I need you to design a petrol-electric fixed-wing mapping drone that takes off and lands vertically. It's for survey contractors: two people and a van, working off farm tracks with no runway. They currently fly small battery craft that come home too soon. We'd build 60 a year. It's a mid-priced product: cost matters in every hour of hand work, but not down to the last screw.

It carries a mapping camera looking straight down, plus up to 10 kg of customer payload under the belly on our usual pattern, four M6 on 200 x 100 mm. Crews must be able to fly with or without that payload and not rebalance. I want three hours at about 110 km/h and four minutes of hover per flight. The lift batteries must be 51.8 V nominal to suit the crews' chargers, with 10.3 kW for a fully loaded hover. Aim for 34 kg dry. Keep the span under 4.25 m, and no section longer than 2.1 m once it's taken apart for the van. It'll set down on rough grass at up to 1 m/s, still carried by its lift, and anything that spins needs 100 mm of air under it when it's parked.

Safety: petrol stays walled off from the batteries. The petrol engine gets started by hand, so nothing else may be able to turn while someone stands there. Losing the lift battery mustn't cost us steering. On the making side we have routers, lasers, a press brake, mills, lathes, printers and a paint booth. Outside we have the usual suppliers for composite lay-up, castings, mouldings, forming, extrusions, electronics and plating.

## Design

## What the brief asks of the airframe

10 kg of payload, about 6 kg of fuel and 34 kg dry would make 50 kg at take-off. My parts estimate is heavier: about 39 kg, plus 2 kg of cable. I therefore size everything at 57 kg, or 559 N.

- **Hover:** 559 / 4 = 140 N a rotor.
- **Cruise:** at a lift-to-drag ratio a little over 9, drag is about 60 N. 60 N x 30.6 m/s / 0.7 = 2.6 kW at the shaft.
- **Gust or pull-up:** 3 g, my own choice.
- **Landing:** 1 m/s with lift on. I also look at the rotors being cut on contact.

## Who lifts and who pushes

| Option | At the brief's limits | Verdict |
|---|---|---|
| Tilting electric rotors, battery cruise | 3 h x 2.6 kW = 7.8 kWh, about 39 kg of cells at 200 Wh/kg | Too heavy |
| Tilting rotors fed by a petrol generator | 2.6 / (0.85 x 0.9) = 3.4 kW at the engine, 30 % more fuel, plus generator and tilt drives | Loses |
| Engine in the nose, fixed lift rotors | Oily exhaust runs back over the camera window | Loses |
| Four fixed lift rotors, engine pushing at the rear | 2.6 kW x 0.6 kg/kWh = 1.6 kg/h | Chosen |

Two booms at y ±615 carry the rotors at x ±556. They also carry an H-tail behind the pusher, which turns between them with a radius of 280.

## A wing that comes apart outside the booms

A one-piece wing of 3,830 mm will not go in the van. A two-piece wing would, but its joint would sit on the pod, where bending is greatest. Three pieces put the joints at y 675, outboard of the booms, so rotor thrust never crosses them.

Area is about 1.29 m², so the loading is 44 kg/m². At a lift coefficient of 1.3 it stalls near 85 km/h, which leaves margin at 110.

Bought carbon tubes carry the bending. At 3 g, without relief from the wing's own weight:

- Main spar 40/35 at the pod bolts: 640 N m / 2,600 mm³ = 246 MPa.
- Joiner 34.8/31 at y 675: 272 N m / 1,530 mm³ = 178 MPa.
- Outer spar 20/16 where the joiner ends: 122 N m / 464 mm³ = 263 MPa.

A good wrapped tube takes about 500 MPa; sample tubes must be bent to confirm it.

## Lift rotors and pusher

A 762 mm disc has 0.456 m². Ideal power at 140 N is 1.56 kW. With a figure of merit of 0.7 that is 2.23 kW at 4,400 rpm, or 4.85 N m.

| Drive | Needs | Has |
|---|---|---|
| Lift motor, hover | 4.85 N m | 5 rated |
| Lift motor, 200 N | 6.9 N m | 8.8 peak |
| Pusher engine, 6,000 rpm | 4.1 N m | 9 rated |
| Aileron servo, 130 km/h | 0.36 N m | 1.1 rated |
| Elevator servo, 130 km/h | 0.33 N m | 0.8 rated |

The surface figures take a hinge-moment coefficient of 0.3, and each servo drives its horn 1:1 on 29 mm arms. Rudders and throttle use the elevator's servo.

The motors run direct, each in two ball bearings. At 200 N the 30/26 boom tube sees 87 N m where its sleeve ends, which is 75 MPa.

The rear motors stand on saddles 20 mm taller than the front ones. At 200 N a blade bends by about 20 mm at its tip by estimate, without the stiffening that its spin gives it, and I allow as much downward. On saddles of the front height the rear discs would pass only 18 mm over the wing; the taller ones give 38 mm. The pusher's disc moves by about 2 mm on the engine's buffers at 3 g, and I allow 10 mm for starting. A rear blade bent down by 20 mm still passes that disc at about 20 mm.

## Shells: hours against kilograms

One aircraft has 27 thin shells and joining strips, so 1,620 a year. Laminated sandwich would be lighter, but each piece holds a mould through lay-up and cure. Formed ABS takes minutes and is trimmed on a router. I choose ABS. It costs the mass target, which stays open until you answer below. Petrol attacks ABS, so the tank bay and the filler's surround need a fuel-proof coat, which isn't in the model yet.

| Pieces | Material | Process | What it asks of the shape |
|---|---|---|---|
| Pod, wing, boom and tail shells | ABS, 1.0 to 2.0 mm | Thermoformed, routed | Halves that leave the tool; strips behind leading edges |
| Formers, ribs, floor, gear plates | Plywood | Laser | Flat, with tenons |
| Control surfaces, hinge spars | Spruce | Sawn, drilled | One constant section |
| Hardpoints, saddles, pylon blocks | 6061-T6 | Milled | One outline, cross-drilled |
| Couplings, spigots, lock pins | 6061-T6 | Turned | Round |
| Motor plates, horns, clamps, stabiliser end ribs | 6061-T6 | Laser | Flat |
| Landing bows | 7075-T6 | Laser, brake | R80 bends |
| Servo bays and hatches, wing tips | PA12 | Powder printed | Free form |
| Fuel tank | HDPE | Rotomoulded | 3 mm wall, R20 edges |
| Pusher propeller | Beech | Routed | Two sides |

## Landing without hitting the pusher

Rigid skids that stop the craft in 10 mm would load it with 57 x 50 = 2.9 kN. Two sprung bows, 8 mm thick, spread the stop. The front one takes about 36 kg at 14 N/mm a side. At 1 m/s with lift on, each of its feet sees about 500 N. Across the bolt holes, where 34.8 mm of width is left, that gives 500 x 277 / 371 = 373 MPa against a yield near 500.

The bends have an inside radius of ten thicknesses. Outer-fibre strain is 8 / 168 = 4.8 %, about half of what the alloy stretches.

## Petrol behind, batteries ahead

The tank stands under the wing at x -25, close to the balance point. The payload bolts centre on x 15, in blind threads, so no screw reaches the tank. A plywood bulkhead at x 130 parts the tank from batteries, contactor, bus bars and the avionics tray. A second piece carries it on from the wing plate to the deck, as vapour would otherwise pass over the plate. Fuel-proof sealant fills its cable bushes and the hole for the fuel gauge's lead.

Two 20 mm holes in the walls and two in the belly air the tank bay. If a tenth of the ram pressure at 110 km/h drives the air, 56 Pa, then 2.6 l/s flow through and the bay's 37 l change in about 14 s. Parked, vapour sinks out through the belly.

Two 25.9 V, 22 Ah packs in series give 51.8 V. A screw-locked key in the nose closes their contactor; with the key out, the contactor opens.

Steering has its own two 14.4 V, 7 Ah batteries, and either one feeds both converters. At about 40 W the pair lasts 5 h, and one alone about 2.5 h.

## Cables and hoses

Lift current runs in 35 mm² cable to the bus bars, then in 16 mm² pairs past both sides of the tank and through the wing. 8 mm² pairs go on to the controllers. Blind-mate plugs join pod to wing and wing to booms as the M6 bolts go in. The fuel hose reaches the carburettor in a slack loop, because the engine moves on its rubber buffers.

## Building and servicing

1. Bond the frames to the floor, the wing plate to the frames and the upper bulkhead to the wing plate; fit the lift circuit.
2. Close the pod sides; add the firewall with its engine, then legs, tank, camera and avionics; seal the bulkhead's bushes round their cables.
3. Strap in the packs.
4. Bolt on the centre wing, then the booms; plug in the tail and outer wings.
5. Fit propellers last.

The tank lifts out with the wing off. Packs and avionics come out through the front hatch, the fuel filter through the rear one. Each control surface's servo comes away on its own hatch.

## Check against the brief

| Target | Verdict |
|---|---|
| 10 kg payload, 4 x M6 on 200 x 100 | Pattern met; 200 N a rotor gives 1.4 times the weight. The keel plate under 10 kg at 3 g, 294 N, has to be worked out |
| Same balance with and without payload | Shift about 2 mm by estimate; to be weighed |
| 3 h at 110 km/h | 6 / 1.6 = 3.8 h by estimate; to be tested |
| 4 min hover | 17.6 Ah at 199 A = 5.3 min; to be tested |
| Camera looking straight down | Missed in cruise, met only with the pod level, through a 62 mm belly window ahead of legs and payload. Cruise takes a lift coefficient of 0.76 from a wing set flat on the pod, so the nose rides up: the camera plate must be wedged by that angle, still to be worked out |
| 51.8 V | Met in the craft, 2 x 25.9 V; missed on the crews' chargers, which a single 25.9 V pack doesn't suit. The 51.8 V packs called for below would |
| 10.3 kW hover | 4 x 2.23 / 0.87 = 10.3 kW, no margin, and without the rotors' wash pressing on wing and booms, so likely missed. That load has to be worked out, and mass saved or the rotors enlarged; to be tested |
| 34 kg dry | Missed: about 39 kg plus 2 kg of cable. Do you accept 41 kg, or pay for laminated shells that win part of it back? |
| Span under 4.25 m | Met, 3.83 m |
| Sections under 2.1 m | Met, boom 1.84 m with propellers off |
| 1 m/s landing, lift on | 373 MPa against about 500 with all four feet down together, more if one lands first, as on rough grass. That case isn't shown: it has to be worked out, and the bow strengthened if it passes yield; to be drop-tested |
| 100 mm under spinning parts | Met, 125 mm unloaded, about 115 mm loaded |
| Petrol apart from batteries | Met by a bulkhead from belly to deck, with its cable bushes and the hole for the fuel gauge's lead filled; the seal, and the airing on the ground, are to be tested |
| Nothing else turns at engine start | Missed: taking the key out opens the lift contactor, but that is solid-state and can fail closed, and no interlock enforces the key; control surfaces can still move. A pull-out link at the nose must break the lift cable itself; its socket and the cable's way past the packs have to be worked out. An interlock, to be worked out so that it can't cut steering or the engine in flight, must allow a start only with the link out and the surface servos off |
| Steering without the lift battery | Met in forward flight, missed in hover, where the craft depends on that battery. The packs must become two of 51.8 V and 11 Ah in parallel, each fused and switched alone, and joined only at equal voltage. The second contactor's place, the cables and what joins the packs have to be worked out. A full one then hovers for 8.8 Ah at 199 A = 2.7 min; after 4 min on both, 8.8 - 6.6 = 2.2 Ah leave it 40 s. Its voltage at 199 A is to be tested |
| Mid-range cost | Not costed; parts and hand hours at 60 a year have to be priced before release |

Weak spots that stay open:

- If the rotors are cut on contact at 1 m/s, the front bow reaches about 530 MPa at its bolt holes and may take a set; the leaf must grow wider there.
- Hover torque is within 3 % of the motors' rating, and the wash may take more than that; a stronger motor or a lighter craft must be settled on.
- The rear lift discs pass about 38 mm over the rear of the wing and about 28 mm from the pusher's disc. Blade flap and engine shake must be watched on the first ground runs, and the rear saddles raised if the gaps close.
- The wing's power plugs sit above the tank bay, and carry the servos' supply too, so crews refuel with the key and the pull-out link out and the master switch off. A gasket on each plug's flange and potted backs keep vapour off their contacts.

The pull-out link, the interlock, the parallel packs, the fuel-proof coat and the camera's wedge aren't in the model that follows yet, and they hold up its release.

design.py (build123d, millimetres) builds the pieces and their assembly, and ends with product, the parts list, where each made piece names the folder of its shop programs. Its other words: bodies: what moves as one, the first standing still; joins: how the copies of a body hold; joints: a tree, each at 0 in the pose drawn; loops: pins that close a linkage; cables: drawn only; order: each copy with the way it comes from, and how far; show: about six seconds of the product at work; carries: the load of its use; yearly: how many are made in a year; spec: the ratings, loads, sizes and flows of such a product; drives: what moves each axis; tools: tool points with their payload; balances: it walks, flies, swims or balances. Part 1 of 4:

FILE: design.py
"""Petrol-electric VTOL mapping drone: pod, three-piece wing, twin booms with four lift rotors, H-tail and pusher.

x points to the nose, y along the left wing, z up; x = 0 lies midway between the lift rotors.
Heights count from the airframe's datum; the legs reach down to GROUND_Z, and the assembly stands on them.
"""

import math
from functools import cache

from build123d import *


POD_WALL, WING_WALL, BOOM_WALL, TAIL_WALL = 2.0, 1.2, 1.2, 1.0
BOND = 0.15  # epoxy line between a shell and what it closes on
SEAM = 0.09  # a half shell stops this short of its parting plane
SKIRT = 4  # a tool runs on this far below the parting plane
PLAY = 0.2  # of a tube or pin in a laser-cut hole
LEAD_IN = 0.5
RIB = 3
LOW = (Align.CENTER, Align.CENTER, Align.MIN)
HIGH = (Align.CENTER, Align.CENTER, Align.MAX)
SIDES = (-1, 1)  # right, left
CLEAR = {3: 3.4, 4: 4.5, 5: 5.5, 6: 6.6}
PIN_D, PIN_HOLE, PIN_L = 3, 3.1, 6  # ISO 2338 pins place and clock what is bonded on a tube
PITCH = {3: 0.5, 4: 0.7, 5: 0.8, 6: 1.0}

# Pod; sizes are those of its inside
POD_NOSE, POD_TAIL, NOSE_Z = 953, -552, 266
POD_HALF, POD_LOW, POD_TOP = 138, 116, 420
DECK_Z = 398  # the sides end here, and hatches and deck lie on them
HATCH_X = 223.6
FAIRING_X = -272
ANTENNA_X, LATCH_X = 148, -322
# Frames, shelves and all that they carry
BAND = 22
FLOOR_Z, FLOOR_T, FLOOR_HALF = 184, 6, 113
FLOOR_TOP = FLOOR_Z + FLOOR_T
FORMER_T, GEAR_FORMER_T, FIREWALL_T, DOUBLER_T, DOUBLER_HALF = 4, 6, 9, 6, 88
NOSE_FORMER_X, PACK_FORMER_X, LEG_FORMER_X, DECK_FORMER_X, BULKHEAD_X, WING_FORMER_X, GEAR_FORMER_X = 850, 637, 312, 219, 130, -270, -439
CRADLES_X = (-128, 20)
TENON = 60
WING_PLATE_T, CROSS_BAR_X, REAR_TENON_Y = 9, (-350, -294), (66, DOUBLER_HALF - PLAY)
BOLT_DOUBLER_X, BOLT_DOUBLER_T = (0, BULKHEAD_X - BOND), 9
KEEL_LAP, KEEL_STRIP_T = 12, 1.2
HATCH_PIN, REAR_PIN, MAGNET_Z = (87, 383), (30, 403), 400  # y and z
FRONT_RIB_X = (DECK_FORMER_X + FORMER_T + 1, PACK_FORMER_X + FORMER_T + 1)
REAR_RIB_X = POD_TAIL + DOUBLER_T + 1

# Tank bay: the tank stands on the keel plate, in a window of the floor that stops it all round
KEEL_Z, KEEL_T, KEEL_TENON = 139, 6, 40
KEEL_TOP = KEEL_Z + KEEL_T
TANK, TANK_X, TANK_WALL, TANK_R, TANK_PLAY, NECK_D, NECK_L, STOPPER_D = (300, 160, 198), -25, 3, 20, 0.5, 44, 18, 25
TANK_Z, TANK_TOP, TANK_HALF = KEEL_TOP + TANK[2] / 2, KEEL_TOP + TANK[2], TANK[1] / 2
NECK_X = TANK_X - TANK[0] / 2 - NECK_L
TANK_WAY = TANK_HALF + 2.5  # half of the opening that it lifts out through
TANK_STRAPS_X, STRAP_W, STRAP_T = (-40, 70), 25, 1.5
FUEL_PORTS, PORT_D = ((-236, 350), (-258, 350)), 12  # x and z of filler and vent on the left wall, above the fuel
FILTER_X, FILTER_D, TIE_W = -340, 12, 10
GAUGE, GAUGE_Z = (150, 16, 4.5), 243
PAYLOAD_X, PAYLOAD_PITCH, PAYLOAD_Z, INSERT_HOLE, INSERT_SINK, INSERT_THREAD = 15, (200, 100), 114, 14, 20, 14
PAYLOAD_BOLTS = [(PAYLOAD_X + a * PAYLOAD_PITCH[0] / 2, b * PAYLOAD_PITCH[1] / 2) for a in SIDES for b in SIDES]
DRAINS_X, DRAIN_Y, DRAIN_D = (-145, -50, 75), 20, 6
LANE_Y, POWER_Z, SIGNAL_Z = 100, 258, 330  # the cables pass on both sides of the tank

# Front bay: everything that switches or steers lies ahead of the fuel bulkhead
PACK, PACK_X, PACK_Y, PACK_STRAPS_X, PACK_STOP = (206, 73, 93), 745, 41, (690, 812), 16
CONTROL_PACK = (68, 73, 37)  # one on each lift pack, under the front strap
DIVIDER_T, DIVIDER_H, DIVIDER_BAR, DIVIDER_POST, DIVIDER_TENON = 2 * PACK_Y - PACK[1], 64, 16, 30, 16
POWER_PLUG, POWER_PLUG_H, POLE, PACK_PLUG_Z = (52, 22, 5.5), 24, 13, 250  # POLE: from its middle to each cable
PANEL_X, PANEL_Z, PANEL_HOLE, SEALANT = 885, {"Master switch": 240, "Ignition switch": 275, "Arming socket": 310}, 20, 0.3
CAMERA_X, WINDOW_D, WINDOW_CLEAR, GLASS_D, GLASS_T, CAMERA_PLATE_T = 525, 70, 62, 65, 2, 3
CAMERA_SCREWS = [(x, y) for x in (-28, 28) for y in (-40, 40)]
DAMPER_D, DAMPER_H, DAMPER_THREAD = 10, 10, 4.5
DAMPERS = [(x, y) for x in (-46, 46) for y in (-42, 42)]
BUS_X, BUS_Y, BUS_L, BUS_T, BUS_BLOCK_T = 285, 55, 76, 5, 10
BUS_MOUNTS, BUS_BRANCHES, BUS_MAIN, LUG_Y = (-32, 14), (-20, -4), 30, -10
BLOCK_SCREWS, HOOD_SCREWS = ((-45, 0), (44, 17.5)), ((-25, 17.5), (25, 17.5))
HOOD_X, HOOD_Y, HOOD_H, HOOD_WALL, HOOD_EAR = (-40, 63), (-17, 13), 28, 1.2, 3
BUS_TOP = FLOOR_TOP + BUS_BLOCK_T + BUS_T
SENSOR, SENSOR_X, CONTACTOR_AT, CONTACTOR, CONTACTOR_EARS = (24, 26, 32), 378, (470, 85), (64, 40, 38), ((-38, -12), (38, 12))
RAIL_X, RAIL_Y, RAIL_T = (BULKHEAD_X + FORMER_T, 350), (86, 120), 6
TRAY_X, TRAY_HALF, TRAY_Z, TRAY_T = (140, 430), 102, 300, 4
TRAY_TOP = TRAY_Z + TRAY_T
TRAY_SCREWS = [(x, y) for x in (268, 340) for y in (-95, 95)]
BOARD, BOARD_CORNER, BOARD_HOLE_D, BOARD_X, STANDOFF_H = (136, 70, 1.6), 2, 3.2, 220, 10
BOARD_HOLES = [(x * (BOARD[0] / 2 - 5), y * (BOARD[1] / 2 - 5)) for x in SIDES for y in SIDES]
AUTOPILOT_X = 340

# Landing legs: two spring bows of 10 and 14 N/mm a side, which hold the pusher 125 over the ground
GROUND_Z, FOOT_D, FOOT_H, FOOT_STUD = -100, 30, 10, 8
BOWS = {"Main leg": (-472, 148), "Front leg": (280, 112)}  # x, and z of the top face
BOW_T, BOW_W, BOW_TIP, BOW_R, BOW_ANGLE, BOW_FLAT, BOW_FOOT, BOW_BREAK = 8, 48, 25, 80, 50, 66, 40, 0.25
BOW_BOLTS = [(x, y) for x in (-15, 15) for y in (-55, 55)]
SPACER_D, SPACER_WALL, SPACER_L, NUT_HOLE = 16, 4.5, 36, 8
GEAR_PLATE_T, GEAR_PLATE_HALF, GEAR_TENON, GEAR_TENON_Y = 9, 75, 36, 57
FRONT_PLATE_Z = BOWS["Front leg"][1] + SPACER_L

# Flying surfaces: stations (span, leading edge, trailing edge) of the inside, and upper and lower thickness in chords
WING_Z, ROOT_Y, TIP_Y, TIP_W = 390, 675, 1885, 30
WING_LE, ROOT_TE, TIP_TE = 127, -261, -101
BOOM_Y, BOOM_Z = 615, 331
FIN_LOW, FIN_TOP = 137, 566
STAB_HALF, STAB_LE, STAB_TE = 597, -1222, -1437
CENTRE = dict(rows=((-ROOT_Y, WING_LE, ROOT_TE), (ROOT_Y, WING_LE, ROOT_TE)), k=(0.185, 0.075), wall=WING_WALL)
OUTER = dict(rows=((ROOT_Y, WING_LE, ROOT_TE), (TIP_Y, WING_LE, TIP_TE)), k=(0.185, 0.075), wall=WING_WALL)
STAB = dict(rows=((-STAB_HALF, STAB_LE, STAB_TE), (STAB_HALF, STAB_LE, STAB_TE)), k=(0.12, 0.12), wall=TAIL_WALL)
FIN = dict(rows=((FIN_LOW, -1260, -1436), (BOOM_Z, -1238, -1466), (FIN_TOP, -1319, -1517)), k=(0.12, 0.12), wall=TAIL_WALL)
LIP = 0.3  # height of the inside at the trailing edge
PANEL_GAP = 0.6
BOLT_X, POD_BOLT_Y, LOCK_Y, BOLT_HOLE = (36, -140), 100, 650, 6.2
DOME_X, DOME_R, DOME_H = 30, 30, 4  # the blister on the middle of the wing
# Spars (x, z, diameter), ribs, hardpoints and locks
MAIN_SPAR, REAR_SPAR, OUTER_SPAR, LOCK = (0, 10.5, 40), (-120, 7.5, 16), (32, 6.5, 20), (90, 9, 16)
MAIN_BORE, REAR_BORE, LOCK_PIN_D, SLIDE = 35, 12, 10, 0.1
JOINER_D, DOWEL_D = MAIN_BORE - 2 * SLIDE, REAR_BORE - 2 * SLIDE
JOINER_Y, DOWEL_Y = (350, 1050), (615, 865)
END_RIB, MIDDLE_RIB_Y, OUTER_RIBS_Y = 6, 360, (860, 1040, 1300, 1640)
HARDPOINT_T, SEAT_Z, HEAD_Z, HARDPOINT_PINS = 16, -18, (33, 20), ((26, -5), (-132, -2))
SEAT_TOP = WING_Z + SEAT_Z
WING_PLUG, FLAT_DEPTH = (-70, 10, 12), 1
BOOM_PLUG_X, BOOM_PLUG, PLUG_H, PLUG_FLANGE, PLUG_EAR = -65, (70, 15.6, 3), 18, 2, 3
SOCKET_MOUTH, SOCKET_L, SOCKET_PEGS, PEG_Z, PEG_D = -16, 36, (-30, 30), 2, 4
NOSE_LAP, NOSE_STRIP_T = 12, 1  # a joining strip lies inside each leading edge
TIP_PLUG = 12
STAB_SPAR, STAB_RIBS_Y, STAB_END_Y, TAIL_LEAD_X = (-1252, 0, 18), (-450, -150, 150, 450), 595, -1276
FIN_SPAR, FIN_RIBS_Y, RUDDER_LEAD_X = (-1322, 0, 6), (FIN_LOW, 300, 400, FIN_TOP - RIB), -1255
TAIL_SCREWS_X = (-1298, -1381)

# Control surfaces; each has x forward, y along its hinge, and its linkage under z = 0
FLAP_CHORD, HINGE_GAP, HINGE_SPAR_W, HINGE_D, HINGE_L = 47, 1.0, 12, 4.6, 16
AILERON_Y, RUDDER_Z, ELEVATOR_Y = 1480, 456, 301
# Servos, their hatches and 1:1 linkages
WING_SERVO = dict(length=40.4, width=20, ears=54.5, ear=2.5, pitch=49.5, across=(-5, 5), up=10, down=26.7, axis=10.1, top=16.6)
TAIL_SERVO = dict(length=35.5, width=15, ears=48, ear=2, pitch=42, across=(0,), up=8, down=21, axis=8, top=14)
PUSHROD, ARM, ARM_T, BALL_W, FRAME_T, THROTTLE_THROW = 100, 29, 3, 6, 3, 37.5
HORN_PEGS, BLISTER = ((-10, 7), (-20, 5), (-30, 3)), (PUSHROD + 66, 38, 18, 10)  # pegs: x and length
HATCH_LAP, HATCH_GAP, FLANGE_W, FLANGE_T, WEB_T, BOSS_D, SERVO_POST_T = (4, 8), 0.3, 5, 2.5, 2.4, 7.5, 9
TAPPING_D, TAPPING_PILOT, TAPPING_CLEAR = 2.9, 2.3, 3.3
AILERON = dict(panel=OUTER, at=AILERON_Y, length=655, throw=20, hinges=(-280, 45, 280), servo=WING_SERVO, servo_z=3.7, sweep=math.atan2(TIP_TE - ROOT_TE, TIP_Y - ROOT_Y))
ELEVATOR = dict(panel=STAB, at=ELEVATOR_Y, length=598, throw=25, hinges=(-250, 45, 250), servo=TAIL_SERVO, servo_z=0, sweep=0)
# Rudders
RUDDER = dict(panel=FIN, at=RUDDER_Z, length=176, throw=25, hinges=(-55, 55), servo=TAIL_SERVO, servo_z=0, sweep=math.atan2(FIN["rows"][2][2] - FIN["rows"][1][2], FIN_TOP - BOOM_Z))

# Booms, about the tube's axis
BOOM_NOSE, BOOM_TAIL, BOOM_HALF, BOOM_UP, BOOM_DOWN, PYLON_H = 675, -1060, 33, 19, 30, 52
ROTOR_X = 556
COUPLING_D, COUPLING_L, SOCKET_R = 32, 107.5, 16
FIN_SOCKET_X = -1168
# Tubes, saddles and controllers
TUBE_D, TUBE_BORE, SLEEVE_D, SLEEVE_HOLE = 30, 26, 34, 10
SLEEVE_X, FRONT_TUBE_X, REAR_TUBE_X = (-215, 120), (20, 627), (BOOM_TAIL - 0.2, -115)
SADDLE_T, SADDLE_WALL, SADDLE_TOP, SADDLE_X, SADDLE_Y = 12, 3.5, 21, 63, 20.5
REAR_RISE = 20  # the rear motors stand so much higher, clear of the wing and the pusher
MOTOR_PLATE_T, LEAD_HOLE = 4, (34, 18, 13)
WIRE_Y, WIRE_Z, WIRE_HOLE = 23.7, -5, 12
ESC, ESC_X, ESC_LUG_X, ESC_LUG_Y, ESC_SEAT, ESC_SADDLE_T, ESC_WALL = (84, 32, 17), 345, 49, 10, 25, 10, 2.5
PYLON_T = 20
BOOM_FORMERS_X, TAIL_FORMER_X = (450, 240, -250, -450), -850
SPIGOT_D, SPIGOT_PLAY, SPIGOT_LEAD, SPIGOT_L, COLLAR_L, TAIL_BORE, CROSS_SCREW_X = 25, 0.15, (6, 1.5), 55, 32, 16, -1150
TAIL_TUBE_D, TAIL_TUBE_WALL, TAIL_TUBE_X = 15.875, 1.2, (-1392, -1165)  # 5/8 inch
BUSH_D, BUSH_BORE, BUSH_OUT = 8, 4.2, 9.5
BUSH_L = BUSH_OUT + BOOM_Y - STAB_END_Y

# Lift motors and propellers. They stand upright: a lean of 3 degrees outward would cancel their yaw torque
MOTOR_D, MOTOR_H, MOTOR_PCD, PROP_PCD, PILOT_D = 112, 56, 50, 23, 10
LIFT_R, LIFT_HUB, CLAMP_T = 381, 14, 3
# x, side, angle of the blades, and 1 if it turns counter-clockwise from above
ROTORS = {"front right": (ROTOR_X, -1, -38, -1), "front left": (ROTOR_X, 1, -25, 1), "rear right": (-ROTOR_X, -1, -33, 1), "rear left": (-ROTOR_X, 1, -26, -1)}
# radius, chord, thickness, twist, rise; 140 N each at 4400 rpm carry a full load, and 5200 rpm give 200 N
LIFT_BLADE = ((16, 28, 11, 4, 0), (45, 34, 9, 18, 1), (80, 60, 7.5, 23, 5), (120, 72, 6, 19, 7), (180, 64, 5, 13, 7.5), (250, 51, 3.6, 9, 8), (315, 38, 2.6, 7, 8), (360, 26, 1.8, 6, 8), (LIFT_R, 10, 1.2, 6, 8))

# Engine and pusher; the engine turns counter-clockwise as seen from its propeller, so the pusher is left-handed
ENGINE_Z, BUFFER_H, BUFFER_STUD, ENGINE_L = 305, 20, 18, 140
FIREWALL_X = POD_TAIL - BOND - FIREWALL_T
ENGINE_X = FIREWALL_X - BUFFER_H
MOUNTS = [(y, z) for y in (-42, 42) for z in (-35, 35)]
CYLINDER_X, MUFFLER_Y, PLUG_Y = {-1: -42, 1: -54}, 60, 140
THROTTLE = (-44, 28, 53)  # its lever's root, from the engine's origin
# Ignition box on the firewall's aft face, and y and z where the hose and the box's lead pass the firewall
IGNITION, IGNITION_Z, IGNITION_EARS, EAR_T = (70, 50, 30), 227, ((-42, 216), (42, 216)), 2
HOSE_HOLE, IGNITION_HOLE = (-50, 363), (62, 240)
PUSHER_R, PUSHER_T, PUSHER_PCD, PUSHER_ANGLE, WASHER_D, WASHER_T = 280, 28, 32, -4, 44, 4
# radius, chord, thickness, twist; a pitch of 480 gives 60 N in cruise at 6000 rpm, and 80 N at 130 km/h
PUSHER_BLADE = ((0, 64, 42, 0), (8, 63.4, 41.4, 2), (24, 59, 37, 8), (50, 47, 21, 23), (80, 44, 13, 32), (112, 46, 10, 32), (145, 48, 8.5, 27.5), (178, 45, 7, 23), (210, 40, 6, 20), (240, 33, 5, 17.5), (264, 24, 4, 16), (PUSHER_R, 12, 3, 15))


# ---------------------------------------------------------------- outlines and lofts


def fade(t):
    t = min(max(t, 0), 1)
    return t * t * (3 - 2 * t)


def dome(x, start, tip, power=2):
    """1 behind start, falling to 0 at the tip."""
    return math.sqrt(1 - (max(x - start, 0) / (tip - start)) ** power)


def pod_row(x, grow=0):
    """Half width, bottom, top, and (corner radius in half widths, crown angle) above and below."""
    tip, aft = POD_NOSE + grow, max(-150 - x, 0) / (-150 - POD_TAIL)
    half = (POD_HALF + grow) * dome(x, 480, tip, 2.3) - 28 * aft**2
    top = NOSE_Z + (POD_TOP - NOSE_Z + grow) * dome(x, 600, tip, 2.45) + 7 * fade((-100 - x) / 300) - 10 * (max(-440 - x, 0) / (-440 - POD_TAIL)) ** 2
    low = NOSE_Z - (NOSE_Z - POD_LOW + grow) * dome(x, 560, tip, 2.15) + 68 * aft**2
    shoulder, chine = ((share * POD_HALF + grow) / (POD_HALF + grow) for share in (0.13 + 0.25 * fade((x - 750) / 200), 0.3 + 0.25 * fade((x - 600) / 350)))
    return half, low, top, (shoulder, 30), (chine, 18)


def boom_row(x, grow=0):
    round_off, aft = dome(x, 620, BOOM_NOSE + grow), fade((-500 - x) / 900) / fade((-500 - BOOM_TAIL) / 900)
    middle, high = (BOOM_UP - BOOM_DOWN) / 2, (BOOM_UP + BOOM_DOWN) / 2 + grow
    pylon = PYLON_H * (fade((275 - x) / 240) - fade((-170 - x) / 240))
    top = middle + high * round_off - (BOOM_UP - SOCKET_R) * aft + pylon + 0.1 * grow * fade(pylon / 10)
    low = middle - high * round_off + (BOOM_DOWN - SOCKET_R) * aft
    corner = (((0.55 + 0.35 * aft) * BOOM_HALF + grow) / (BOOM_HALF + grow), 25)
    return (BOOM_HALF + grow) * round_off - (BOOM_HALF - SOCKET_R) * aft, low, top, corner, corner


def half_section(row):
    """Ten points (y, z) from top to bottom: crown arc, corner arc, flat side, corner arc, belly arc."""
    half, low, top, *corners = row
    arcs = []
    for share, angle in corners:
        a, r = math.radians(angle), share * half
        big = (half - r * (1 - math.sin(a))) / math.sin(a)
        drop = big * (1 - math.cos(a)) + r * math.cos(a)
        arcs.append([(big * math.sin(t), big * (1 - math.cos(t))) for t in (0, a / 2, a)] + [(half - r + r * math.sin(t), drop - r * math.cos(t)) for t in (a / 2 + math.pi / 4, math.pi / 2)])
    return [(y, top - d) for y, d in arcs[0]] + [(y, low + d) for y, d in arcs[1][::-1]]


def section_edges(p):
    return [Edge.make_three_point_arc(*p[0:3]), Edge.make_three_point_arc(*p[2:5]), Edge.make_line(p[4], p[5]), Edge.make_three_point_arc(*p[5:8]), Edge.make_three_point_arc(*p[7:10])]


def skirted(edges, first, last, down):
    """Closes a half outline below its parting plane, with draft."""
    out = (first - last).normalized() * 0.05 * down.length
    a, b = first + down + out, last + down - out
    return Wire([*edges, Edge.make_line(last, b), Edge.make_line(b, a), Edge.make_line(a, first)])


def hull(row, start, shoulder, tip, steps, grow):
    """The left half of the pod or of a boom, out to the wall thickness grow."""
    body, nose = steps
    stations = [start + (shoulder - start) * k / body for k in range(body)]
    stations += [shoulder + (tip + grow - shoulder) * math.sin(math.radians(87 * k / nose)) for k in range(nose + 1)]
    wires = []
    for x in stations:
        p = [Vector(x, y, z) for y, z in half_section(row(x, grow))]
        wires.append(skirted(section_edges(p), p[0], p[9], Vector(0, grow - SKIRT, 0)))
    return Solid.make_loft(wires)


@cache
def pod_hull(grow=0):
    return hull(pod_row, POD_TAIL - 10 + 2 * grow, 560, POD_NOSE, (30, 18), grow)


@cache
def boom_hull(grow=0):
    return hull(boom_row, BOOM_TAIL - 10 + 2 * grow, 560, BOOM_NOSE, (64, 9), grow)


def belly_top(x0, x1):
    return max(pod_row(x)[1] for x in (x0, x1)) + 4 * SKIRT


def belly(x0, x1, half, grow=0):
    """The pod's keel from x0 to x1, out to both sides by half."""
    wires, past = [], 10 - 2 * grow
    top = belly_top(x0, x1) - grow
    for k in range(25):
        x = x0 - past + (x1 - x0 + 2 * past) * k / 24
        (y, z), _, (_, low) = half_section(pod_row(x, grow))[7:]
        radius = (y * y + (z - low) ** 2) / (2 * (z - low))
        a, b = (Vector(x, s * (half + 4), low + radius - math.sqrt(radius**2 - (half + 4) ** 2)) for s in (1, -1))
        wires.append(skirted([Edge.make_three_point_arc(a, (x, 0, low), b)], a, b, Vector(0, 0, top - a.Z)))
    return Solid.make_loft(wires)


def crown(x0, x1, grow=0):
    """The pod's deck from x0 to x1, right across."""
    wires, past = [], 10 - 2 * grow
    for k in range(13):
        x = x0 - past + (x1 - x0 + 2 * past) * k / 12
        (_, top), _, (y, z) = half_section(pod_row(x, grow))[:3]
        radius = (y * y + (top - z) ** 2) / (2 * (top - z))
        a, b = (Vector(x, s * (y + 4), top - radius + math.sqrt(radius**2 - (y + 4) ** 2)) for s in (1, -1))
        wires.append(skirted([Edge.make_three_point_arc(a, (x, 0, top), b)], a, b, Vector(0, 0, grow - SKIRT)))
    return Solid.make_loft(wires)


def bulkhead(row, x0, x1, grow=-BOND):
    """The face that fits a hull from x0 to x1, with the hull's y and z as x and y."""
    a, b = row(x0, grow), row(x1, grow)
    points = half_section((min(a[0], b[0]), max(a[1], b[1]), min(a[2], b[2]), *a[3:]))
    return Face(Wire([e for s in SIDES for e in section_edges([Vector(s * y, z) for y, z in points])]))


def foil(u):
    """Height of the aerofoil at u of its chord, 0.5 at most: a NACA nose, a parabola and a straight wedge."""
    if u < 0.3:
        return 5 * (0.2969 * math.sqrt(u) - 0.126 * u - 0.3516 * u**2 + 0.2843 * u**3 - 0.1036 * u**4)
    return 0.5 - (u - 0.3) ** 2 / 0.8 if u < 0.7 else 1 - u


def edges_at(panel, y):
    rows = panel["rows"]
    (y0, *a), (y1, *b) = rows[:2] if y <= rows[1][0] else rows[-2:]
    return [p + (q - p) * (y - y0) / (y1 - y0) for p, q in zip(a, b)]


def height(panel, x, y, side):
    """z of the inside of the upper (1) or lower (-1) skin."""
    le, te = edges_at(panel, y)
    u = (le - x) / (le - te)
    return side * (panel["k"][side < 0] * (le - te) * foil(u) + LIP * math.sqrt(u))


def foil_points(le, te, k, grow):
    """19 points (x, z) from the nose to the tail, grow outside the inside."""
    at = lambda t: Vector(le - t * t * (le - te), k * (le - te) * foil(t * t) + LIP * t)
    points = [(le + grow, 0)]
    for n in range(1, 18):
        way = (at(n / 18 + 0.001) - at(n / 18 - 0.001)).normalized()
        points.append((at(n / 18).X + grow * way.Y, at(n / 18).Y - grow * way.X))
    return points + [(te - 0.9 * grow, LIP + 0.75 * grow)]


def half_foil(panel, side, grow=0):
    """The body under one skin of a panel; it runs on past both ends."""
    spans = [row[0] for row in panel["rows"]]
    spans[0], spans[-1] = spans[0] - 10 + 2 * grow, spans[-1] + 10 - 2 * grow
    wires = []
    for y in spans:
        p = [Vector(x, y, side * z) for x, z in foil_points(*edges_at(panel, y), panel["k"][side < 0], grow)]
        wires.append(skirted([Edge.make_spline(p, parameters=list(range(len(p))))], p[0], p[-1], Vector(0, 0, side * (grow - SKIRT))))
    if panel["rows"][0][1:] == panel["rows"][-1][1:]:
        return Solid.extrude(Face(wires[0]), (0, spans[-1] - spans[0], 0))
    return Solid.make_loft(wires, ruled=True)


def rib_face(panel, y0, y1, tail=None, lap=False):
    """The face that fits between a panel's skins from y0 to y1, with z as y; it ends at x = tail, and with lap at the joining strip."""
    (le0, te0), (le1, te1) = edges_at(panel, y0), edges_at(panel, y1)
    le, te = min(le0, le1), max(te0, te1)
    tail = te + 18 if tail is None else tail
    first = math.sqrt((NOSE_LAP + PLAY) / (le - tail)) if lap else 0.1
    xs = [le - (le - tail) * (first + (1 - first) * n / 14) ** 2 for n in range(15)]
    sides = []
    for side in SIDES:
        z = lambda x: min(abs(height(panel, x, y, side)) for y in (y0, y1))
        sides.append([Vector(x, side * (z(x) - BOND * math.hypot(1, (z(x + 0.1) - z(x)) / 0.1))) for x in xs])
    splines = [Edge.make_spline(p, parameters=list(range(len(p)))) for p in sides]
    return Face(Wire([*splines, *(Edge.make_line(sides[0][n], sides[1][n]) for n in (0, -1))]))


def nose_body(panel, span, inset):
    """The leading edge of a panel, inset from its skins; it runs on past both ends."""
    wires = []
    for y in (span[0] - 10 - 2 * inset, span[1] + 10 + 2 * inset):
        le, depth, sides = edges_at(panel, y)[0], NOSE_LAP + 2, []
        for side in SIDES:
            z = lambda x: abs(height(panel, x, y, side))
            spots = [(x, Vector(z(x - 0.01) - z(x + 0.01), 0, side * 0.02).normalized()) for x in (le - depth * (n / 7) ** 2 for n in range(3, 8))]
            sides.append([Vector(x, y, side * z(x)) - normal * inset for x, normal in spots])
        tip = (sides[0][0] + sides[1][0]) / 2
        p = [*sides[0][::-1], Vector(le - inset - 0.7, y, 0.6 * tip.Z), *sides[1]]
        wires.append(skirted([Edge.make_spline(p)], p[0], p[-1], Vector(inset - 2 * SKIRT, 0, 0)))
    return Solid.make_loft(wires, ruled=True)


def rounded(*corners):
    """A polygon through (x, y, radius)."""
    with BuildSketch() as shape:
        turn = sum(a[0] * b[1] - a[1] * b[0] for a, b in zip(corners, corners[1:] + corners[:1]))
        Polygon(*[c[:2] for c in corners[:: 1 if turn > 0 else -1]], align=None)
        for x, y, radius in corners:
            if radius:
                fillet(shape.vertices().sort_by_distance((x, y, 0))[0], radius)
    return shape.sketch


def mirrored(*corners):
    """The same, from the corners on its right half."""
    return rounded(*corners, *[(-x, y, r) for x, y, r in corners[::-1]])


def slab(x=(-2000, 2000), y=(-2000, 2000), z=(-2000, 2000)):
    (x0, x1), (y0, y1), (z0, z1) = sorted(x), sorted(y), sorted(z)
    return Solid.make_box(x1 - x0, y1 - y0, z1 - z0, Plane((x0, y0, z0)))


def bore(at, way, d, depth):
    return Solid.make_cylinder(d / 2, depth, Plane(at, z_dir=way))


def tapped(at, way, d, depth):
    """A blind thread, with three pitches of drilled hole beyond it."""
    return bore(at, way, d, depth).fuse(bore(at, way, d - PITCH[d], depth + 3 * PITCH[d]))


def circle_of(d, count, start=0):
    return [(d / 2 * math.cos(a), d / 2 * math.sin(a)) for a in (math.radians(start + 360 * k / count) for k in range(count))]


def turned(*profile):
    """A body of revolution about z through (radius, z)."""
    with BuildPart() as body:
        with BuildSketch(Plane.XZ):
            Polygon(*profile, align=None)
        revolve(axis=Axis.Z)
    return body.part


def d_shape(d, grow=0):
    """A circle with a flat on its -y side."""
    with BuildSketch() as shape:
        Circle(d / 2 + grow)
        with Locations((0, FLAT_DEPTH - d / 2 - grow)):
            Rectangle(d, d, align=(Align.CENTER, Align.MAX), mode=Mode.SUBTRACT)
    return shape.sketch


def tube(d, inside, length):
    with BuildPart() as body:
        with BuildSketch():
            Circle(d / 2)
            if inside:
                Circle(inside / 2, mode=Mode.SUBTRACT)
        extrude(amount=length)
    return body.part


def plate(outline, thickness, holes=(), windows=()):
    """A flat piece with round holes (x, y, diameter) and windows (x, y, width, height, corner radius)."""
    with BuildPart() as flat:
        with BuildSketch():
            add(outline)
            for x, y, d in holes:
                with Locations((x, y)):
                    Circle(d / 2, mode=Mode.SUBTRACT)
            for x, y, w, h, r in windows:
                with Locations((x, y)):
                    RectangleRounded(w, h, r, mode=Mode.SUBTRACT) if r else Rectangle(w, h, mode=Mode.SUBTRACT)
        extrude(amount=thickness, dir=(0, 0, 1))
    return flat.part


def oblong(w, h, r):
    return mirrored((w / 2, -h / 2, r), (w / 2, h / 2, r))


def both_sides(*corners):
    """A polygon through (x, y, radius), from the corners on the aircraft's left."""
    return rounded(*corners, *[(x, -y, r) for x, y, r in corners[::-1]])


def flipped(shape):
    """The piece for the other side."""
    with BuildPart() as other:
        add(mirror(shape, Plane.XZ, mode=Mode.PRIVATE))
    return other.part


def frame(origin, x, z):
    return Location(Plane(origin, x_dir=x, z_dir=z))


def across(x, y=0, z=0):
    """Stands a flat piece across the aircraft, from x forward."""
    return frame((x, y, z), (0, 1, 0), (1, 0, 0))


def along(y, x=0, z=0):
    """Stands a flat piece fore and aft, from y toward the right."""
    return frame((x, y, z), (1, 0, 0), (0, -1, 0))


def pointing(at, way):
    return Location(Plane(at, z_dir=way))


# ---------------------------------------------------------------- pod


@cache
def wing_saddle():
    """The cut under the wing in the pod's sides and the pylons, with z as y."""
    front, rear = WING_LE + WING_WALL + 1, FAIRING_X - 1
    under = [(x, WING_Z + height(CENTRE, x, 0, -1) - WING_WALL - 0.7) for x in (100, 70, 30, -20, -80, -140, -200)]
    with BuildSketch() as cut:
        with BuildLine():
            Spline((front, WING_Z - 7), *under, (rear, WING_Z - 4))
            Polyline((rear, WING_Z - 4), (rear, WING_Z + 50), (front, WING_Z + 50), (front, WING_Z - 7))
        make_face()
        fillet(cut.vertices().sort_by(Axis.Y)[:2], 5.5)
    return cut.sketch


def wall_y(x):
    return pod_row(x, POD_WALL)[0]


def on_wall(x, z):
    """A point on the outside of the left wall, and the way that the wall looks there."""
    return Vector(x, wall_y(x), z), Vector(wall_y(x - 1) - wall_y(x + 1), 2, 0).normalized()


PITOT_D = 6
# x, y and diameter in the left half of the belly: camera, legs, payload and drains
BELLY_HOLES = [(CAMERA_X, 0, WINDOW_D), *((at + x, y, SPACER_D + 1) for at, _ in BOWS.values() for x, y in BOW_BOLTS if y > 0)]
BELLY_HOLES += [*((x, y, INSERT_HOLE + 1) for x, y in PAYLOAD_BOLTS if y > 0), *((x, DRAIN_Y, DRAIN_D) for x in DRAINS_X)]
# They air the tank bay: x and z in both walls, x and y in both halves of the belly
AIR_IN, AIR_OUT, AIR_D = (75, 300), (-232, 50), 20
BELLY_HOLES.append((*AIR_OUT, AIR_D))
# x, z and diameter in the left wall: switches and arming key at the nose, clear of all propellers; filler and vent
SERVICE_HOLES = [*((PANEL_X, z, PANEL_HOLE) for z in PANEL_Z.values()), *((*port, PORT_D) for port in FUEL_PORTS)]


@cache
def pod_side():
    with BuildPart() as side:
        add(pod_hull(POD_WALL))
        add(pod_hull(), mode=Mode.SUBTRACT)
        add(slab(x=(POD_TAIL, 1000), y=(SEAM, 200), z=(0, DECK_Z)), mode=Mode.INTERSECT)
        with BuildSketch(Plane.XZ):
            add(wing_saddle())
        extrude(amount=200, both=True, mode=Mode.SUBTRACT)
        add([bore((x, y, 100), (0, 0, 1), d, 85) for x, y, d in BELLY_HOLES], mode=Mode.SUBTRACT)
        add(bore((AIR_IN[0], POD_HALF - 10, AIR_IN[1]), (0, 1, 0), AIR_D, 20), mode=Mode.SUBTRACT)
        add(bore((POD_NOSE - 8, 0, NOSE_Z), (1, 0, 0), PITOT_D + 0.2, 20), mode=Mode.SUBTRACT)
    return side.part


def make_pod_side_right():
    return flipped(pod_side())


def make_pod_side_left():
    with BuildPart() as side:
        add(pod_side())
        for x, z, d in SERVICE_HOLES:
            at, out = on_wall(x, z)
            add(bore(at + out * 2, -out, d, 8), mode=Mode.SUBTRACT)
    return side.part


KEEL_STRIPS_X = ((POD_TAIL + 12, CAMERA_X - WINDOW_D / 2 - 5), (CAMERA_X + WINDOW_D / 2 + 5, NOSE_FORMER_X))


def keel_body(span, grow=0):
    return belly(*span, KEEL_LAP, POD_WALL + BOND + grow)


def keel_strip(span):
    """It laps the seam between the pod's sides"""
    with BuildPart() as cap:
        add(keel_body(span, KEEL_STRIP_T))
        add(keel_body(span), mode=Mode.SUBTRACT)
        add(slab(x=span, y=(-KEEL_LAP, KEEL_LAP)), mode=Mode.INTERSECT)
    return cap.part


def make_rear_keel_strip():
    return keel_strip(KEEL_STRIPS_X[0])


def make_front_keel_strip():
    return keel_strip(KEEL_STRIPS_X[1])


GLASS_Z, FRAME_D, FRAME_FLANGE, FRAME_SHOULDER, FRAME_H, REBATE_D = POD_LOW - POD_WALL, WINDOW_D - PLAY, 75, 4.2, 5.5, GLASS_D + 2 * PLAY


def make_window_frame():
    """Its flange is bedded in the belly, and the glass lies flush in a rebate from below; z = 0 is its underside."""
    r, flange, rebate, clear = FRAME_D / 2, FRAME_FLANGE / 2, REBATE_D / 2, WINDOW_CLEAR / 2
    return turned((rebate, 0), (r - LEAD_IN, 0), (r, LEAD_IN), (r, FRAME_SHOULDER), (flange, FRAME_SHOULDER), (flange, FRAME_H), (clear, FRAME_H), (clear, GLASS_T), (rebate, GLASS_T))


FRONT_HATCH_X = (HATCH_X + 0.3, 830)
DECK_X = (WING_LE + WING_WALL + 0.8, HATCH_X - 0.3)
REAR_HATCH_X = (POD_TAIL + 0.3, FAIRING_X - 0.8)
ANTENNA_HOLE, LATCH_HOLE = (ANTENNA_X, 0, 6.4), (LATCH_X, 0, CLEAR[4])


def lid(span, holes=()):
    with BuildPart() as top:
        add(crown(*span, POD_WALL))
        add(crown(*span), mode=Mode.SUBTRACT)
        add(slab(x=span, z=(DECK_Z + 2 * SEAM, 500)), mode=Mode.INTERSECT)
        for x, y, d in holes:
            add(bore((x, y, DECK_Z), (0, 0, 1), d, 50), mode=Mode.SUBTRACT)
    return top.part


def make_front_hatch():
    return lid(FRONT_HATCH_X)


def make_antenna_deck():
    return lid(DECK_X, [ANTENNA_HOLE])


def make_rear_hatch():
    return lid(REAR_HATCH_X, [LATCH_HOLE])


def pair(y, z, d):
    return [(-y, z, d), (y, z, d)]


MAGNET_HOLE = (0, MAGNET_Z, 10 + PLAY)


def hatch_rib(x, half, low, holes):
    with BuildSketch() as outline:
        add(bulkhead(pod_row, x, x + FORMER_T))
        add(mirrored((half, low, 4), (half, 450, 0)), mode=Mode.INTERSECT)
    return plate(outline.sketch, FORMER_T, holes)


def make_hatch_rear_rib():
    return hatch_rib(FRONT_RIB_X[0], 95, 375, [*pair(*HATCH_PIN, 4.1), MAGNET_HOLE])


def make_hatch_front_rib():
    return hatch_rib(FRONT_RIB_X[1], 95, 375, pair(*HATCH_PIN, 4.1))


def make_rear_hatch_rib():
    return hatch_rib(REAR_RIB_X, 60, 396, pair(*REAR_PIN, 4.1))


PLATE_Z = SEAT_TOP - WING_PLATE_T
FLOOR_SLOT = (0, FLOOR_Z + (FLOOR_T + BOND) / 2, 2 * FLOOR_HALF + 2 * PLAY, FLOOR_T + BOND, 0)


def inside_band(x, thickness=FORMER_T):
    return min(pod_row(x)[0], pod_row(x + thickness)[0]) - BAND


def solid_former(x, top, thickness=FORMER_T):
    with BuildSketch() as outline:
        add(bulkhead(pod_row, x, x + thickness))
        add(mirrored((200, 0, 0), (200, top, 0)), mode=Mode.INTERSECT)
    return outline.sketch


def former(x, top, opening, horn=0, holes=(), windows=(), sill=0):
    """A frame up to z = top, open to z = opening; horn: a gap in its top bar, so far to each side; sill: a bar so high across the floor."""
    half = inside_band(x)
    with BuildSketch() as outline:
        add(solid_former(x, top))
        add(mirrored((half, FLOOR_Z, 0), (half, opening, 18)), mode=Mode.SUBTRACT)
        if horn:
            add(mirrored((horn, opening - 1, 0), (horn, 450, 0)), mode=Mode.SUBTRACT)
        if sill:
            add(mirrored((half, FLOOR_TOP + BOND, 0), (half, FLOOR_TOP + sill, 0)))
    return plate(outline.sketch, FORMER_T, holes, windows)


def mortises(y, z, width, thickness):
    """A pair of them, for a plate whose underside lies at z."""
    return [(s * y, z + thickness / 2, width + PLAY, thickness + PLAY, 0) for s in SIDES]


LIGHTENING = pair(70, 154, 32)
FRONT_BAY_MORTISES = mortises(GEAR_TENON_Y, FRONT_PLATE_Z, GEAR_TENON, GEAR_PLATE_T) + mortises(sum(RAIL_Y) / 2, TRAY_Z - RAIL_T, RAIL_Y[1] - RAIL_Y[0], RAIL_T)
WING_TENON_Y = 90


def make_nose_former():
    mortise = (0, FLOOR_Z + FLOOR_T / 2, TENON + PLAY, FLOOR_T + PLAY, 0)
    return plate(solid_former(NOSE_FORMER_X, 450), FORMER_T, [(0, NOSE_Z, PITOT_D + PLAY), *pair(48, 242, 56)], [mortise, (0, 328, 130, 64, 24)])


def make_pack_former():
    """Its sill stops the packs, which the nose former stops at their other end."""
    return former(PACK_FORMER_X, 392, 372, 79, [*pair(*HATCH_PIN, 4.4), *LIGHTENING, (0, 154, 40)], sill=PACK_STOP)


def make_leg_former():
    return former(LEG_FORMER_X, 360, 420, windows=FRONT_BAY_MORTISES)


def make_deck_former():
    return former(DECK_FORMER_X, 450, 353, holes=[*pair(*HATCH_PIN, 4.4), MAGNET_HOLE], windows=FRONT_BAY_MORTISES + mortises(WING_TENON_Y, PLATE_Z, TENON / 2, WING_PLATE_T))


GROMMETS = {"Firewall": (10, 6.4, FIREWALL_T), "Bulkhead": (20, 16, FORMER_T), "Rib": (9, 6.4, END_RIB), "Motor": (LEAD_HOLE[2], 11.8, MOTOR_PLATE_T)}  # hole, bore, length
LANES = [(s * LANE_Y, z) for s in SIDES for z in (POWER_Z, SIGNAL_Z)]
GAUGE_LEAD_Z = TRAY_TOP + 3


def make_fuel_bulkhead():
    """It parts the tank bay from the electrics."""
    holes = [*((y, z, GROMMETS["Bulkhead"][0]) for y, z in LANES), (0, GAUGE_LEAD_Z, 4)]
    return plate(solid_former(BULKHEAD_X, PLATE_Z), FORMER_T, holes, [FLOOR_SLOT, *mortises(TANK_HALF - KEEL_TENON / 2, KEEL_Z, KEEL_TENON, KEEL_T)])


def make_upper_bulkhead():
    """It carries the fuel bulkhead on from the wing plate to the deck."""
    return hatch_rib(BULKHEAD_X, 200, SEAT_TOP, [])


def make_tank_cradle():
    """It carries keel plate and floor, and hangs in the wing plate beside a pair of wing bolts."""
    half, tank = inside_band(CRADLES_X[0]), TANK_HALF + TANK_PLAY
    with BuildSketch() as outline:
        add(solid_former(CRADLES_X[0], SEAT_TOP - 2 * LEAD_IN))
        add(mirrored((tank, KEEL_Z, 0), (tank, FLOOR_Z, 0), (half, FLOOR_Z, 0), (half, 450, 0)), mode=Mode.SUBTRACT)
    return plate(outline.sketch, FORMER_T)


def make_wing_former():
    return former(WING_FORMER_X, PLATE_Z, 349, holes=LIGHTENING)


def make_gear_former():
    """Its cross bar bears on the gear plate, which the main leg lifts."""
    half, above, bar = inside_band(GEAR_FORMER_X, GEAR_FORMER_T), FLOOR_TOP + BOND, 30
    with BuildSketch() as outline:
        add(solid_former(GEAR_FORMER_X, PLATE_Z, GEAR_FORMER_T))
        add(mirrored((half, FLOOR_Z, 0), (half, above, 0), (GEAR_PLATE_HALF + PLAY, above, 0), (GEAR_PLATE_HALF + PLAY, above + GEAR_PLATE_T, 0)), mode=Mode.SUBTRACT)
        add(mirrored((half, above + GEAR_PLATE_T + bar, 18), (half, 450, 0)), mode=Mode.SUBTRACT)
    return plate(outline.sketch, GEAR_FORMER_T)


GEAR_MORTISE = (0, FLOOR_TOP + GEAR_PLATE_T / 2, TENON + PLAY, GEAR_PLATE_T + PLAY, 0)
DOUBLER_FACE = POD_TAIL - BOND + DOUBLER_T


def make_firewall_doubler():
    return plate(solid_former(POD_TAIL, 450, DOUBLER_T), DOUBLER_T, pair(*REAR_PIN, 5), [(0, 301, 2 * DOUBLER_HALF, 190, 24), GEAR_MORTISE])


THROTTLE_FRAME_Y = THROTTLE[1] + TAIL_SERVO["top"] - ARM_T / 2 + FRAME_T / 2
THROTTLE_Z, TAB_H, MORTISE_W = ENGINE_Z + THROTTLE[2], 14, 6.5


def make_firewall():
    """Tenons of the gear plate and the wing plate take the engine's thrust, weight and torque."""
    holes = [(y, ENGINE_Z + z, CLEAR[6]) for y, z in MOUNTS] + [(*at, CLEAR[4]) for at in IGNITION_EARS] + [(*at, GROMMETS["Firewall"][0]) for at in (HOSE_HOLE, IGNITION_HOLE)]
    windows = [(THROTTLE[1] - (ARM_T + BALL_W) / 2, THROTTLE_Z + ARM - 3, 14, 20, 4), (THROTTLE_FRAME_Y + (MORTISE_W - FRAME_T - PLAY) / 2, THROTTLE_Z, MORTISE_W, TAB_H + PLAY, 0)]
    windows += [GEAR_MORTISE, *mortises(sum(REAR_TENON_Y) / 2, PLATE_Z, REAR_TENON_Y[1] - REAR_TENON_Y[0], WING_PLATE_T)]
    return plate(bulkhead(pod_row, POD_TAIL, POD_TAIL, POD_WALL), FIREWALL_T, holes, windows)


PACKS_HALF, FLOOR_PILOT = PACK_Y + PACK[1] / 2, 2.2


def strap_slots(xs, half, width=STRAP_W):
    return [(x, s * (half + 2), width + 2, 5, 1) for x in xs for s in SIDES]


def leg_bolts(name, d):
    return [(BOWS[name][0] + x, y, d) for x, y in BOW_BOLTS]


def make_floor():
    outline = both_sides((-502, 80, 5), (GEAR_FORMER_X, 99, 0), (-300, FLOOR_HALF, 0), (560, FLOOR_HALF, 0), (PACK_FORMER_X, 107, 0), (NOSE_FORMER_X - 20, 88, 0), (NOSE_FORMER_X, 76, 0), (NOSE_FORMER_X, TENON / 2, 0), (NOSE_FORMER_X + FORMER_T, TENON / 2, 0))
    tank_front = TANK_X + TANK[0] / 2
    windows = [(TANK_X, 0, TANK[0] + 2 * TANK_PLAY, TANK[1] + 2 * TANK_PLAY, TANK_R + TANK_PLAY), (tank_front, 0, 2 * (BULKHEAD_X - tank_front), GAUGE[1] + 2, 0)]
    windows += [*strap_slots(TANK_STRAPS_X, TANK_HALF), *strap_slots(PACK_STRAPS_X, PACKS_HALF), *strap_slots([FILTER_X], FILTER_D / 2, TIE_W)]
    windows += [(-350, -53, 130, 62, 20), (-350, 53, 130, 62, 20), (-230, 0, 64, 180, 20), (178, 0, 68, 180, 20), (346, 2, 222, 54, 20), (608, 0, 44, 170, 20), (PACK_X + 6, 0, 82, 124, 20)]
    windows += [(x, 0, DIVIDER_TENON + PLAY, DIVIDER_T + PLAY, 0) for x in PACK_STRAPS_X]
    holes = [(CAMERA_X, 0, FRAME_FLANGE + 1), *leg_bolts("Main leg", CLEAR[6]), *((CAMERA_X + x, y, CLEAR[3]) for x, y in DAMPERS)]
    holes += [*((BUS_X + x, s * BUS_Y + y, FLOOR_PILOT) for x, y in BLOCK_SCREWS for s in SIDES), *((CONTACTOR_AT[0] + x, CONTACTOR_AT[1] + y, FLOOR_PILOT) for x, y in CONTACTOR_EARS)]
    return plate(outline, FLOOR_T, holes, windows)


def make_pack_divider():
    """A post under each strap keeps the lift packs apart, and off the pitot hoses that pass over it"""
    x, post, tenon, tip = (PACK_STRAPS_X[1] - PACK_STRAPS_X[0]) / 2, DIVIDER_POST / 2, DIVIDER_TENON / 2, LEAD_IN - FLOOR_T
    foot = [(x - post, 0, 0), (x - tenon, 0, 0), (x - tenon, tip, 1), (x + tenon, tip, 1), (x + tenon, 0, 0), (x + post, 0, 0)]
    return plate(mirrored((x - post, DIVIDER_H - DIVIDER_BAR, 10), *foot, (x + post, DIVIDER_H, 6)), DIVIDER_T)


def make_keel_plate():
    """The tank stands on it, and the payload hangs from it."""
    back, inner = CRADLES_X[0] - 12, TANK_HALF - KEEL_TENON
    outline = both_sides((back, TANK_HALF, 5), (BULKHEAD_X + FORMER_T, TANK_HALF, 0), (BULKHEAD_X + FORMER_T, inner, 0), (BULKHEAD_X, inner, 0))
    with BuildPart() as keel:
        add(plate(outline, KEEL_T, windows=[(-94, 0, 44, 50, 15), (-26, 0, 66, 116, 20), (66, 0, 60, 116, 20)]))
        with Locations(*[(x, y, KEEL_T) for x, y in PAYLOAD_BOLTS]):
            CounterSinkHole(INSERT_HOLE / 2, INSERT_SINK / 2, counter_sink_angle=90)
    return keel.part


INSERT_D, INSERT_HEAD, INSERT_L = INSERT_HOLE - PLAY, INSERT_SINK - PLAY, KEEL_TOP - PAYLOAD_Z - PLAY / 2

def make_payload_insert():
    """Its thread is blind, so that no screw reaches the tank; z = 0 is the face that a payload bears on."""
    r, head = INSERT_D / 2, INSERT_HEAD / 2
    with BuildPart() as insert:
        add(turned((0, 0), (r - LEAD_IN, 0), (r, LEAD_IN), (r, INSERT_L - head + r), (head, INSERT_L), (0, INSERT_L)))
        add(tapped((0, 0, 0), (0, 0, 1), 6, INSERT_THREAD), mode=Mode.SUBTRACT)
    return insert.part


def make_front_gear_plate():
    back, front, inner = DECK_FORMER_X, LEG_FORMER_X + FORMER_T, GEAR_TENON_Y - GEAR_TENON / 2
    outline = both_sides((back + FORMER_T, inner, 0), (back, inner, 0), (back, GEAR_PLATE_HALF, 0), (front, GEAR_PLATE_HALF, 0), (front, inner, 0), (LEG_FORMER_X, inner, 0))
    return plate(outline, GEAR_PLATE_T, leg_bolts("Front leg", NUT_HOLE), [((back + front) / 2, 0, 64, 50, 15)])


def make_rear_gear_plate():
    outline = both_sides((FIREWALL_X, TENON / 2, 0), (DOUBLER_FACE, TENON / 2, 0), (DOUBLER_FACE, 55, 0), (-505, GEAR_PLATE_HALF, 20), (GEAR_FORMER_X + 14, GEAR_PLATE_HALF, 5))
    return plate(outline, GEAR_PLATE_T, leg_bolts("Main leg", NUT_HOLE), [(BOWS["Main leg"][0], 0, 44, 50, 15)])


PLUG_WINDOW = (BOOM_PLUG[0] + 2 * PLAY, BOOM_PLUG[1] + 2 * PLAY, BOOM_PLUG[2] + PLAY)


def cradle_notch(x, side=1):
    return (x + FORMER_T / 2, side * POD_HALF, FORMER_T + PLAY, 2 * BAND + PLAY, 0)


def make_wing_plate():
    """A ladder from the deck former to the firewall; with the wing off, the tank lifts out through it."""
    wall = lambda x, inward=BOND: pod_row(x)[0] - inward
    taper_x, (bar_back, bar_front) = -150, CROSS_BAR_X
    with BuildSketch() as outline:
        with BuildLine():
            for s in SIDES:
                ThreePointArc(*[(x, s * wall(x)) for x in (DOUBLER_FACE, (DOUBLER_FACE + taper_x) / 2, taper_x)])
                Line((taper_x, s * wall(taper_x)), (DECK_FORMER_X, s * wall(taper_x)))
            for x in (DOUBLER_FACE, DECK_FORMER_X):
                Line((x, -wall(x)), (x, wall(x)))
        make_face()
        with Locations(*[(DECK_FORMER_X, s * WING_TENON_Y) for s in SIDES]):
            Rectangle(2 * FORMER_T, TENON / 2)
        add(both_sides((FIREWALL_X, REAR_TENON_Y[1], 0), (DOUBLER_FACE, REAR_TENON_Y[1], 0)))
        add(both_sides((FIREWALL_X - 1, REAR_TENON_Y[0], 0), (-530, REAR_TENON_Y[0], 10), (-490, wall(-490, BAND), 20), (bar_back, wall(bar_back, BAND), 20)), mode=Mode.SUBTRACT)
        add(both_sides((bar_front, wall(bar_front, BAND), 20), (-195, wall(-195, BAND), 20), (-160, TANK_WAY, 20), (BULKHEAD_X - 2, TANK_WAY, 15)), mode=Mode.SUBTRACT)
    nuts = [(x, s * POD_BOLT_Y, NUT_HOLE) for x in BOLT_X for s in SIDES]
    notches = [cradle_notch(x, s) for x in CRADLES_X for s in SIDES]
    return plate(outline.sketch, WING_PLATE_T, [*nuts, LATCH_HOLE], [(174, 0, 64, 226, 20), *notches, *((BOOM_PLUG_X, s * POD_BOLT_Y, *PLUG_WINDOW) for s in SIDES)])


def make_wing_bolt_doubler():
    """Under a front wing bolt, it hands the pod's weight on from the tank cradle, the fuel bulkhead and the wall"""
    (back, front), wall = BOLT_DOUBLER_X, POD_HALF - BOND
    outline = rounded((back, TANK_WAY, 15), (front, TANK_WAY, 0), (front, wall, 0), (back, wall, 0))
    return plate(outline, BOLT_DOUBLER_T, [(BOLT_X[0], POD_BOLT_Y, NUT_HOLE)], [cradle_notch(CRADLES_X[1])])


def make_tray_rail():
    """y = 0 is its edge in the formers."""
    outline = rounded((RAIL_X[0], 0, 0), (RAIL_X[1], 0, 0), (RAIL_X[1], RAIL_Y[0] - RAIL_Y[1], 0), (RAIL_X[0], RAIL_Y[0] - RAIL_Y[1], 0))
    return plate(outline, RAIL_T, [(x, y - RAIL_Y[1], FLOOR_PILOT) for x, y in TRAY_SCREWS if y > 0])


BOARD_PLACE = Location((BOARD_X, 0, TRAY_TOP), (0, 0, 90))
STANDOFFS = [BOARD_PLACE * Pos(x, y) for x, y in BOARD_HOLES]


def make_avionics_tray():
    holes = [(p.position.X, p.position.Y, CLEAR[3]) for p in STANDOFFS] + [(x, y, CLEAR[3]) for x, y in TRAY_SCREWS]
    outline = both_sides((TRAY_X[0], TRAY_HALF, 6), (TRAY_X[1], TRAY_HALF, 6))
    return plate(outline, TRAY_T, holes, [(BOARD_X - 15, 0, 100, 104, 15)])


POST_D, POST_THREAD, POST_H = 10, 14, round(pod_row(LATCH_X)[2] - SEAT_TOP - 0.15, 1)


def make_hatch_post():
    with BuildPart() as post:
        Cylinder(POST_D / 2, POST_H, align=LOW)
        chamfer(post.edges().filter_by(GeomType.CIRCLE), LEAD_IN)
        add([tapped((0, 0, 0), (0, 0, 1), 4, POST_THREAD), tapped((0, 0, POST_H), (0, 0, -1), 4, POST_THREAD)], mode=Mode.SUBTRACT)
    return post.part


def make_camera_plate():
    return plate(oblong(106, 100, 7), CAMERA_PLATE_T, [(0, 0, 68), *((x, y, CLEAR[3]) for x, y in CAMERA_SCREWS + DAMPERS)])


def make_bus_block():
    holes = [*((x, y, CLEAR[3]) for x, y in BLOCK_SCREWS), *((x, y, TAPPING_PILOT) for x, y in HOOD_SCREWS), *((x, 0, TAPPING_PILOT) for x in BUS_MOUNTS)]
    return plate(rounded((-50, -18, 3), (50, -18, 3), (50, 23, 3), (-50, 23, 3)), BUS_BLOCK_T, holes + [(x, 0, 8) for x in (*BUS_BRANCHES, BUS_MAIN)])


def make_bus_bar():
    return plate(oblong(BUS_L, 20, 3), BUS_T, [(x, 0, CLEAR[3]) for x in BUS_MOUNTS] + [(x, 0, 5) for x in (*BUS_BRANCHES, BUS_MAIN)])


def make_bus_hood():
    """It covers a bar and its lugs, and slips on over their cables; z = 0 is the top of the block."""
    inner = lambda span: (span[0] + HOOD_WALL, span[1] - HOOD_WALL)
    with BuildPart() as hood:
        add(slab(HOOD_X, HOOD_Y, (0, HOOD_H)))
        chamfer(hood.faces().sort_by(Axis.Z)[-1].edges(), LEAD_IN)
        add([slab((x - 5, x + 5), (HOOD_Y[1], y + 4.5), (0, HOOD_EAR)) for x, y in HOOD_SCREWS])
        add(slab(inner(HOOD_X), inner(HOOD_Y), (0, HOOD_H - HOOD_WALL)), mode=Mode.SUBTRACT)
        add([bore((x, y, 0), (0, 0, 1), TAPPING_CLEAR, HOOD_EAR) for x, y in HOOD_SCREWS], mode=Mode.SUBTRACT)
        with BuildSketch(Plane.XY.offset(HOOD_H)), Locations(*[(x, LUG_Y - 5) for x in BUS_BRANCHES]):  # branch cables
            SlotCenterToCenter(10, 9, rotation=90)
        extrude(amount=-HOOD_H, mode=Mode.SUBTRACT)
        with BuildSketch(Plane.YZ.offset(HOOD_X[1])):  # main cable
            SlotCenterToCenter(2 * (BUS_T + 6), 12.5, rotation=90)
        extrude(amount=-HOOD_WALL, mode=Mode.SUBTRACT)
    return hood.part


def make_servo_board():
    return plate(oblong(*BOARD[:2], BOARD_CORNER), BOARD[2], [(x, y, BOARD_HOLE_D) for x, y in BOARD_HOLES])


def tank_body(inset=0):
    with BuildPart() as body:
        Box(*(size - 2 * inset for size in TANK))
        fillet(body.edges(), TANK_R - inset)
        add(bore((-TANK[0] / 2 + 10, 0, 0), (-1, 0, 0), NECK_D - 2 * inset, NECK_L + 10 - inset))
        rims = body.edges().filter_by(GeomType.CIRCLE).filter_by(lambda e: abs(e.radius - NECK_D / 2 + inset) < 0.01 and e.is_closed).sort_by(Axis.X)
        fillet(rims[0], 6 - inset)
        fillet(body.edges().filter_by(GeomType.CIRCLE).filter_by(lambda e: abs(e.radius - NECK_D / 2 + inset) < 0.01 and e.is_closed).sort_by(Axis.X)[-1], 4 + inset)
    return body.part


def make_fuel_tank():
    with BuildPart() as tank:
        add(tank_body())
        add(tank_body(TANK_WALL), mode=Mode.SUBTRACT)
        add(bore((NECK_X - TANK_X, 0, 0), (1, 0, 0), STOPPER_D, 8), mode=Mode.SUBTRACT)
    return tank.part


def make_leg_spacer():
    return tube(SPACER_D, SPACER_D - 2 * SPACER_WALL, SPACER_L)
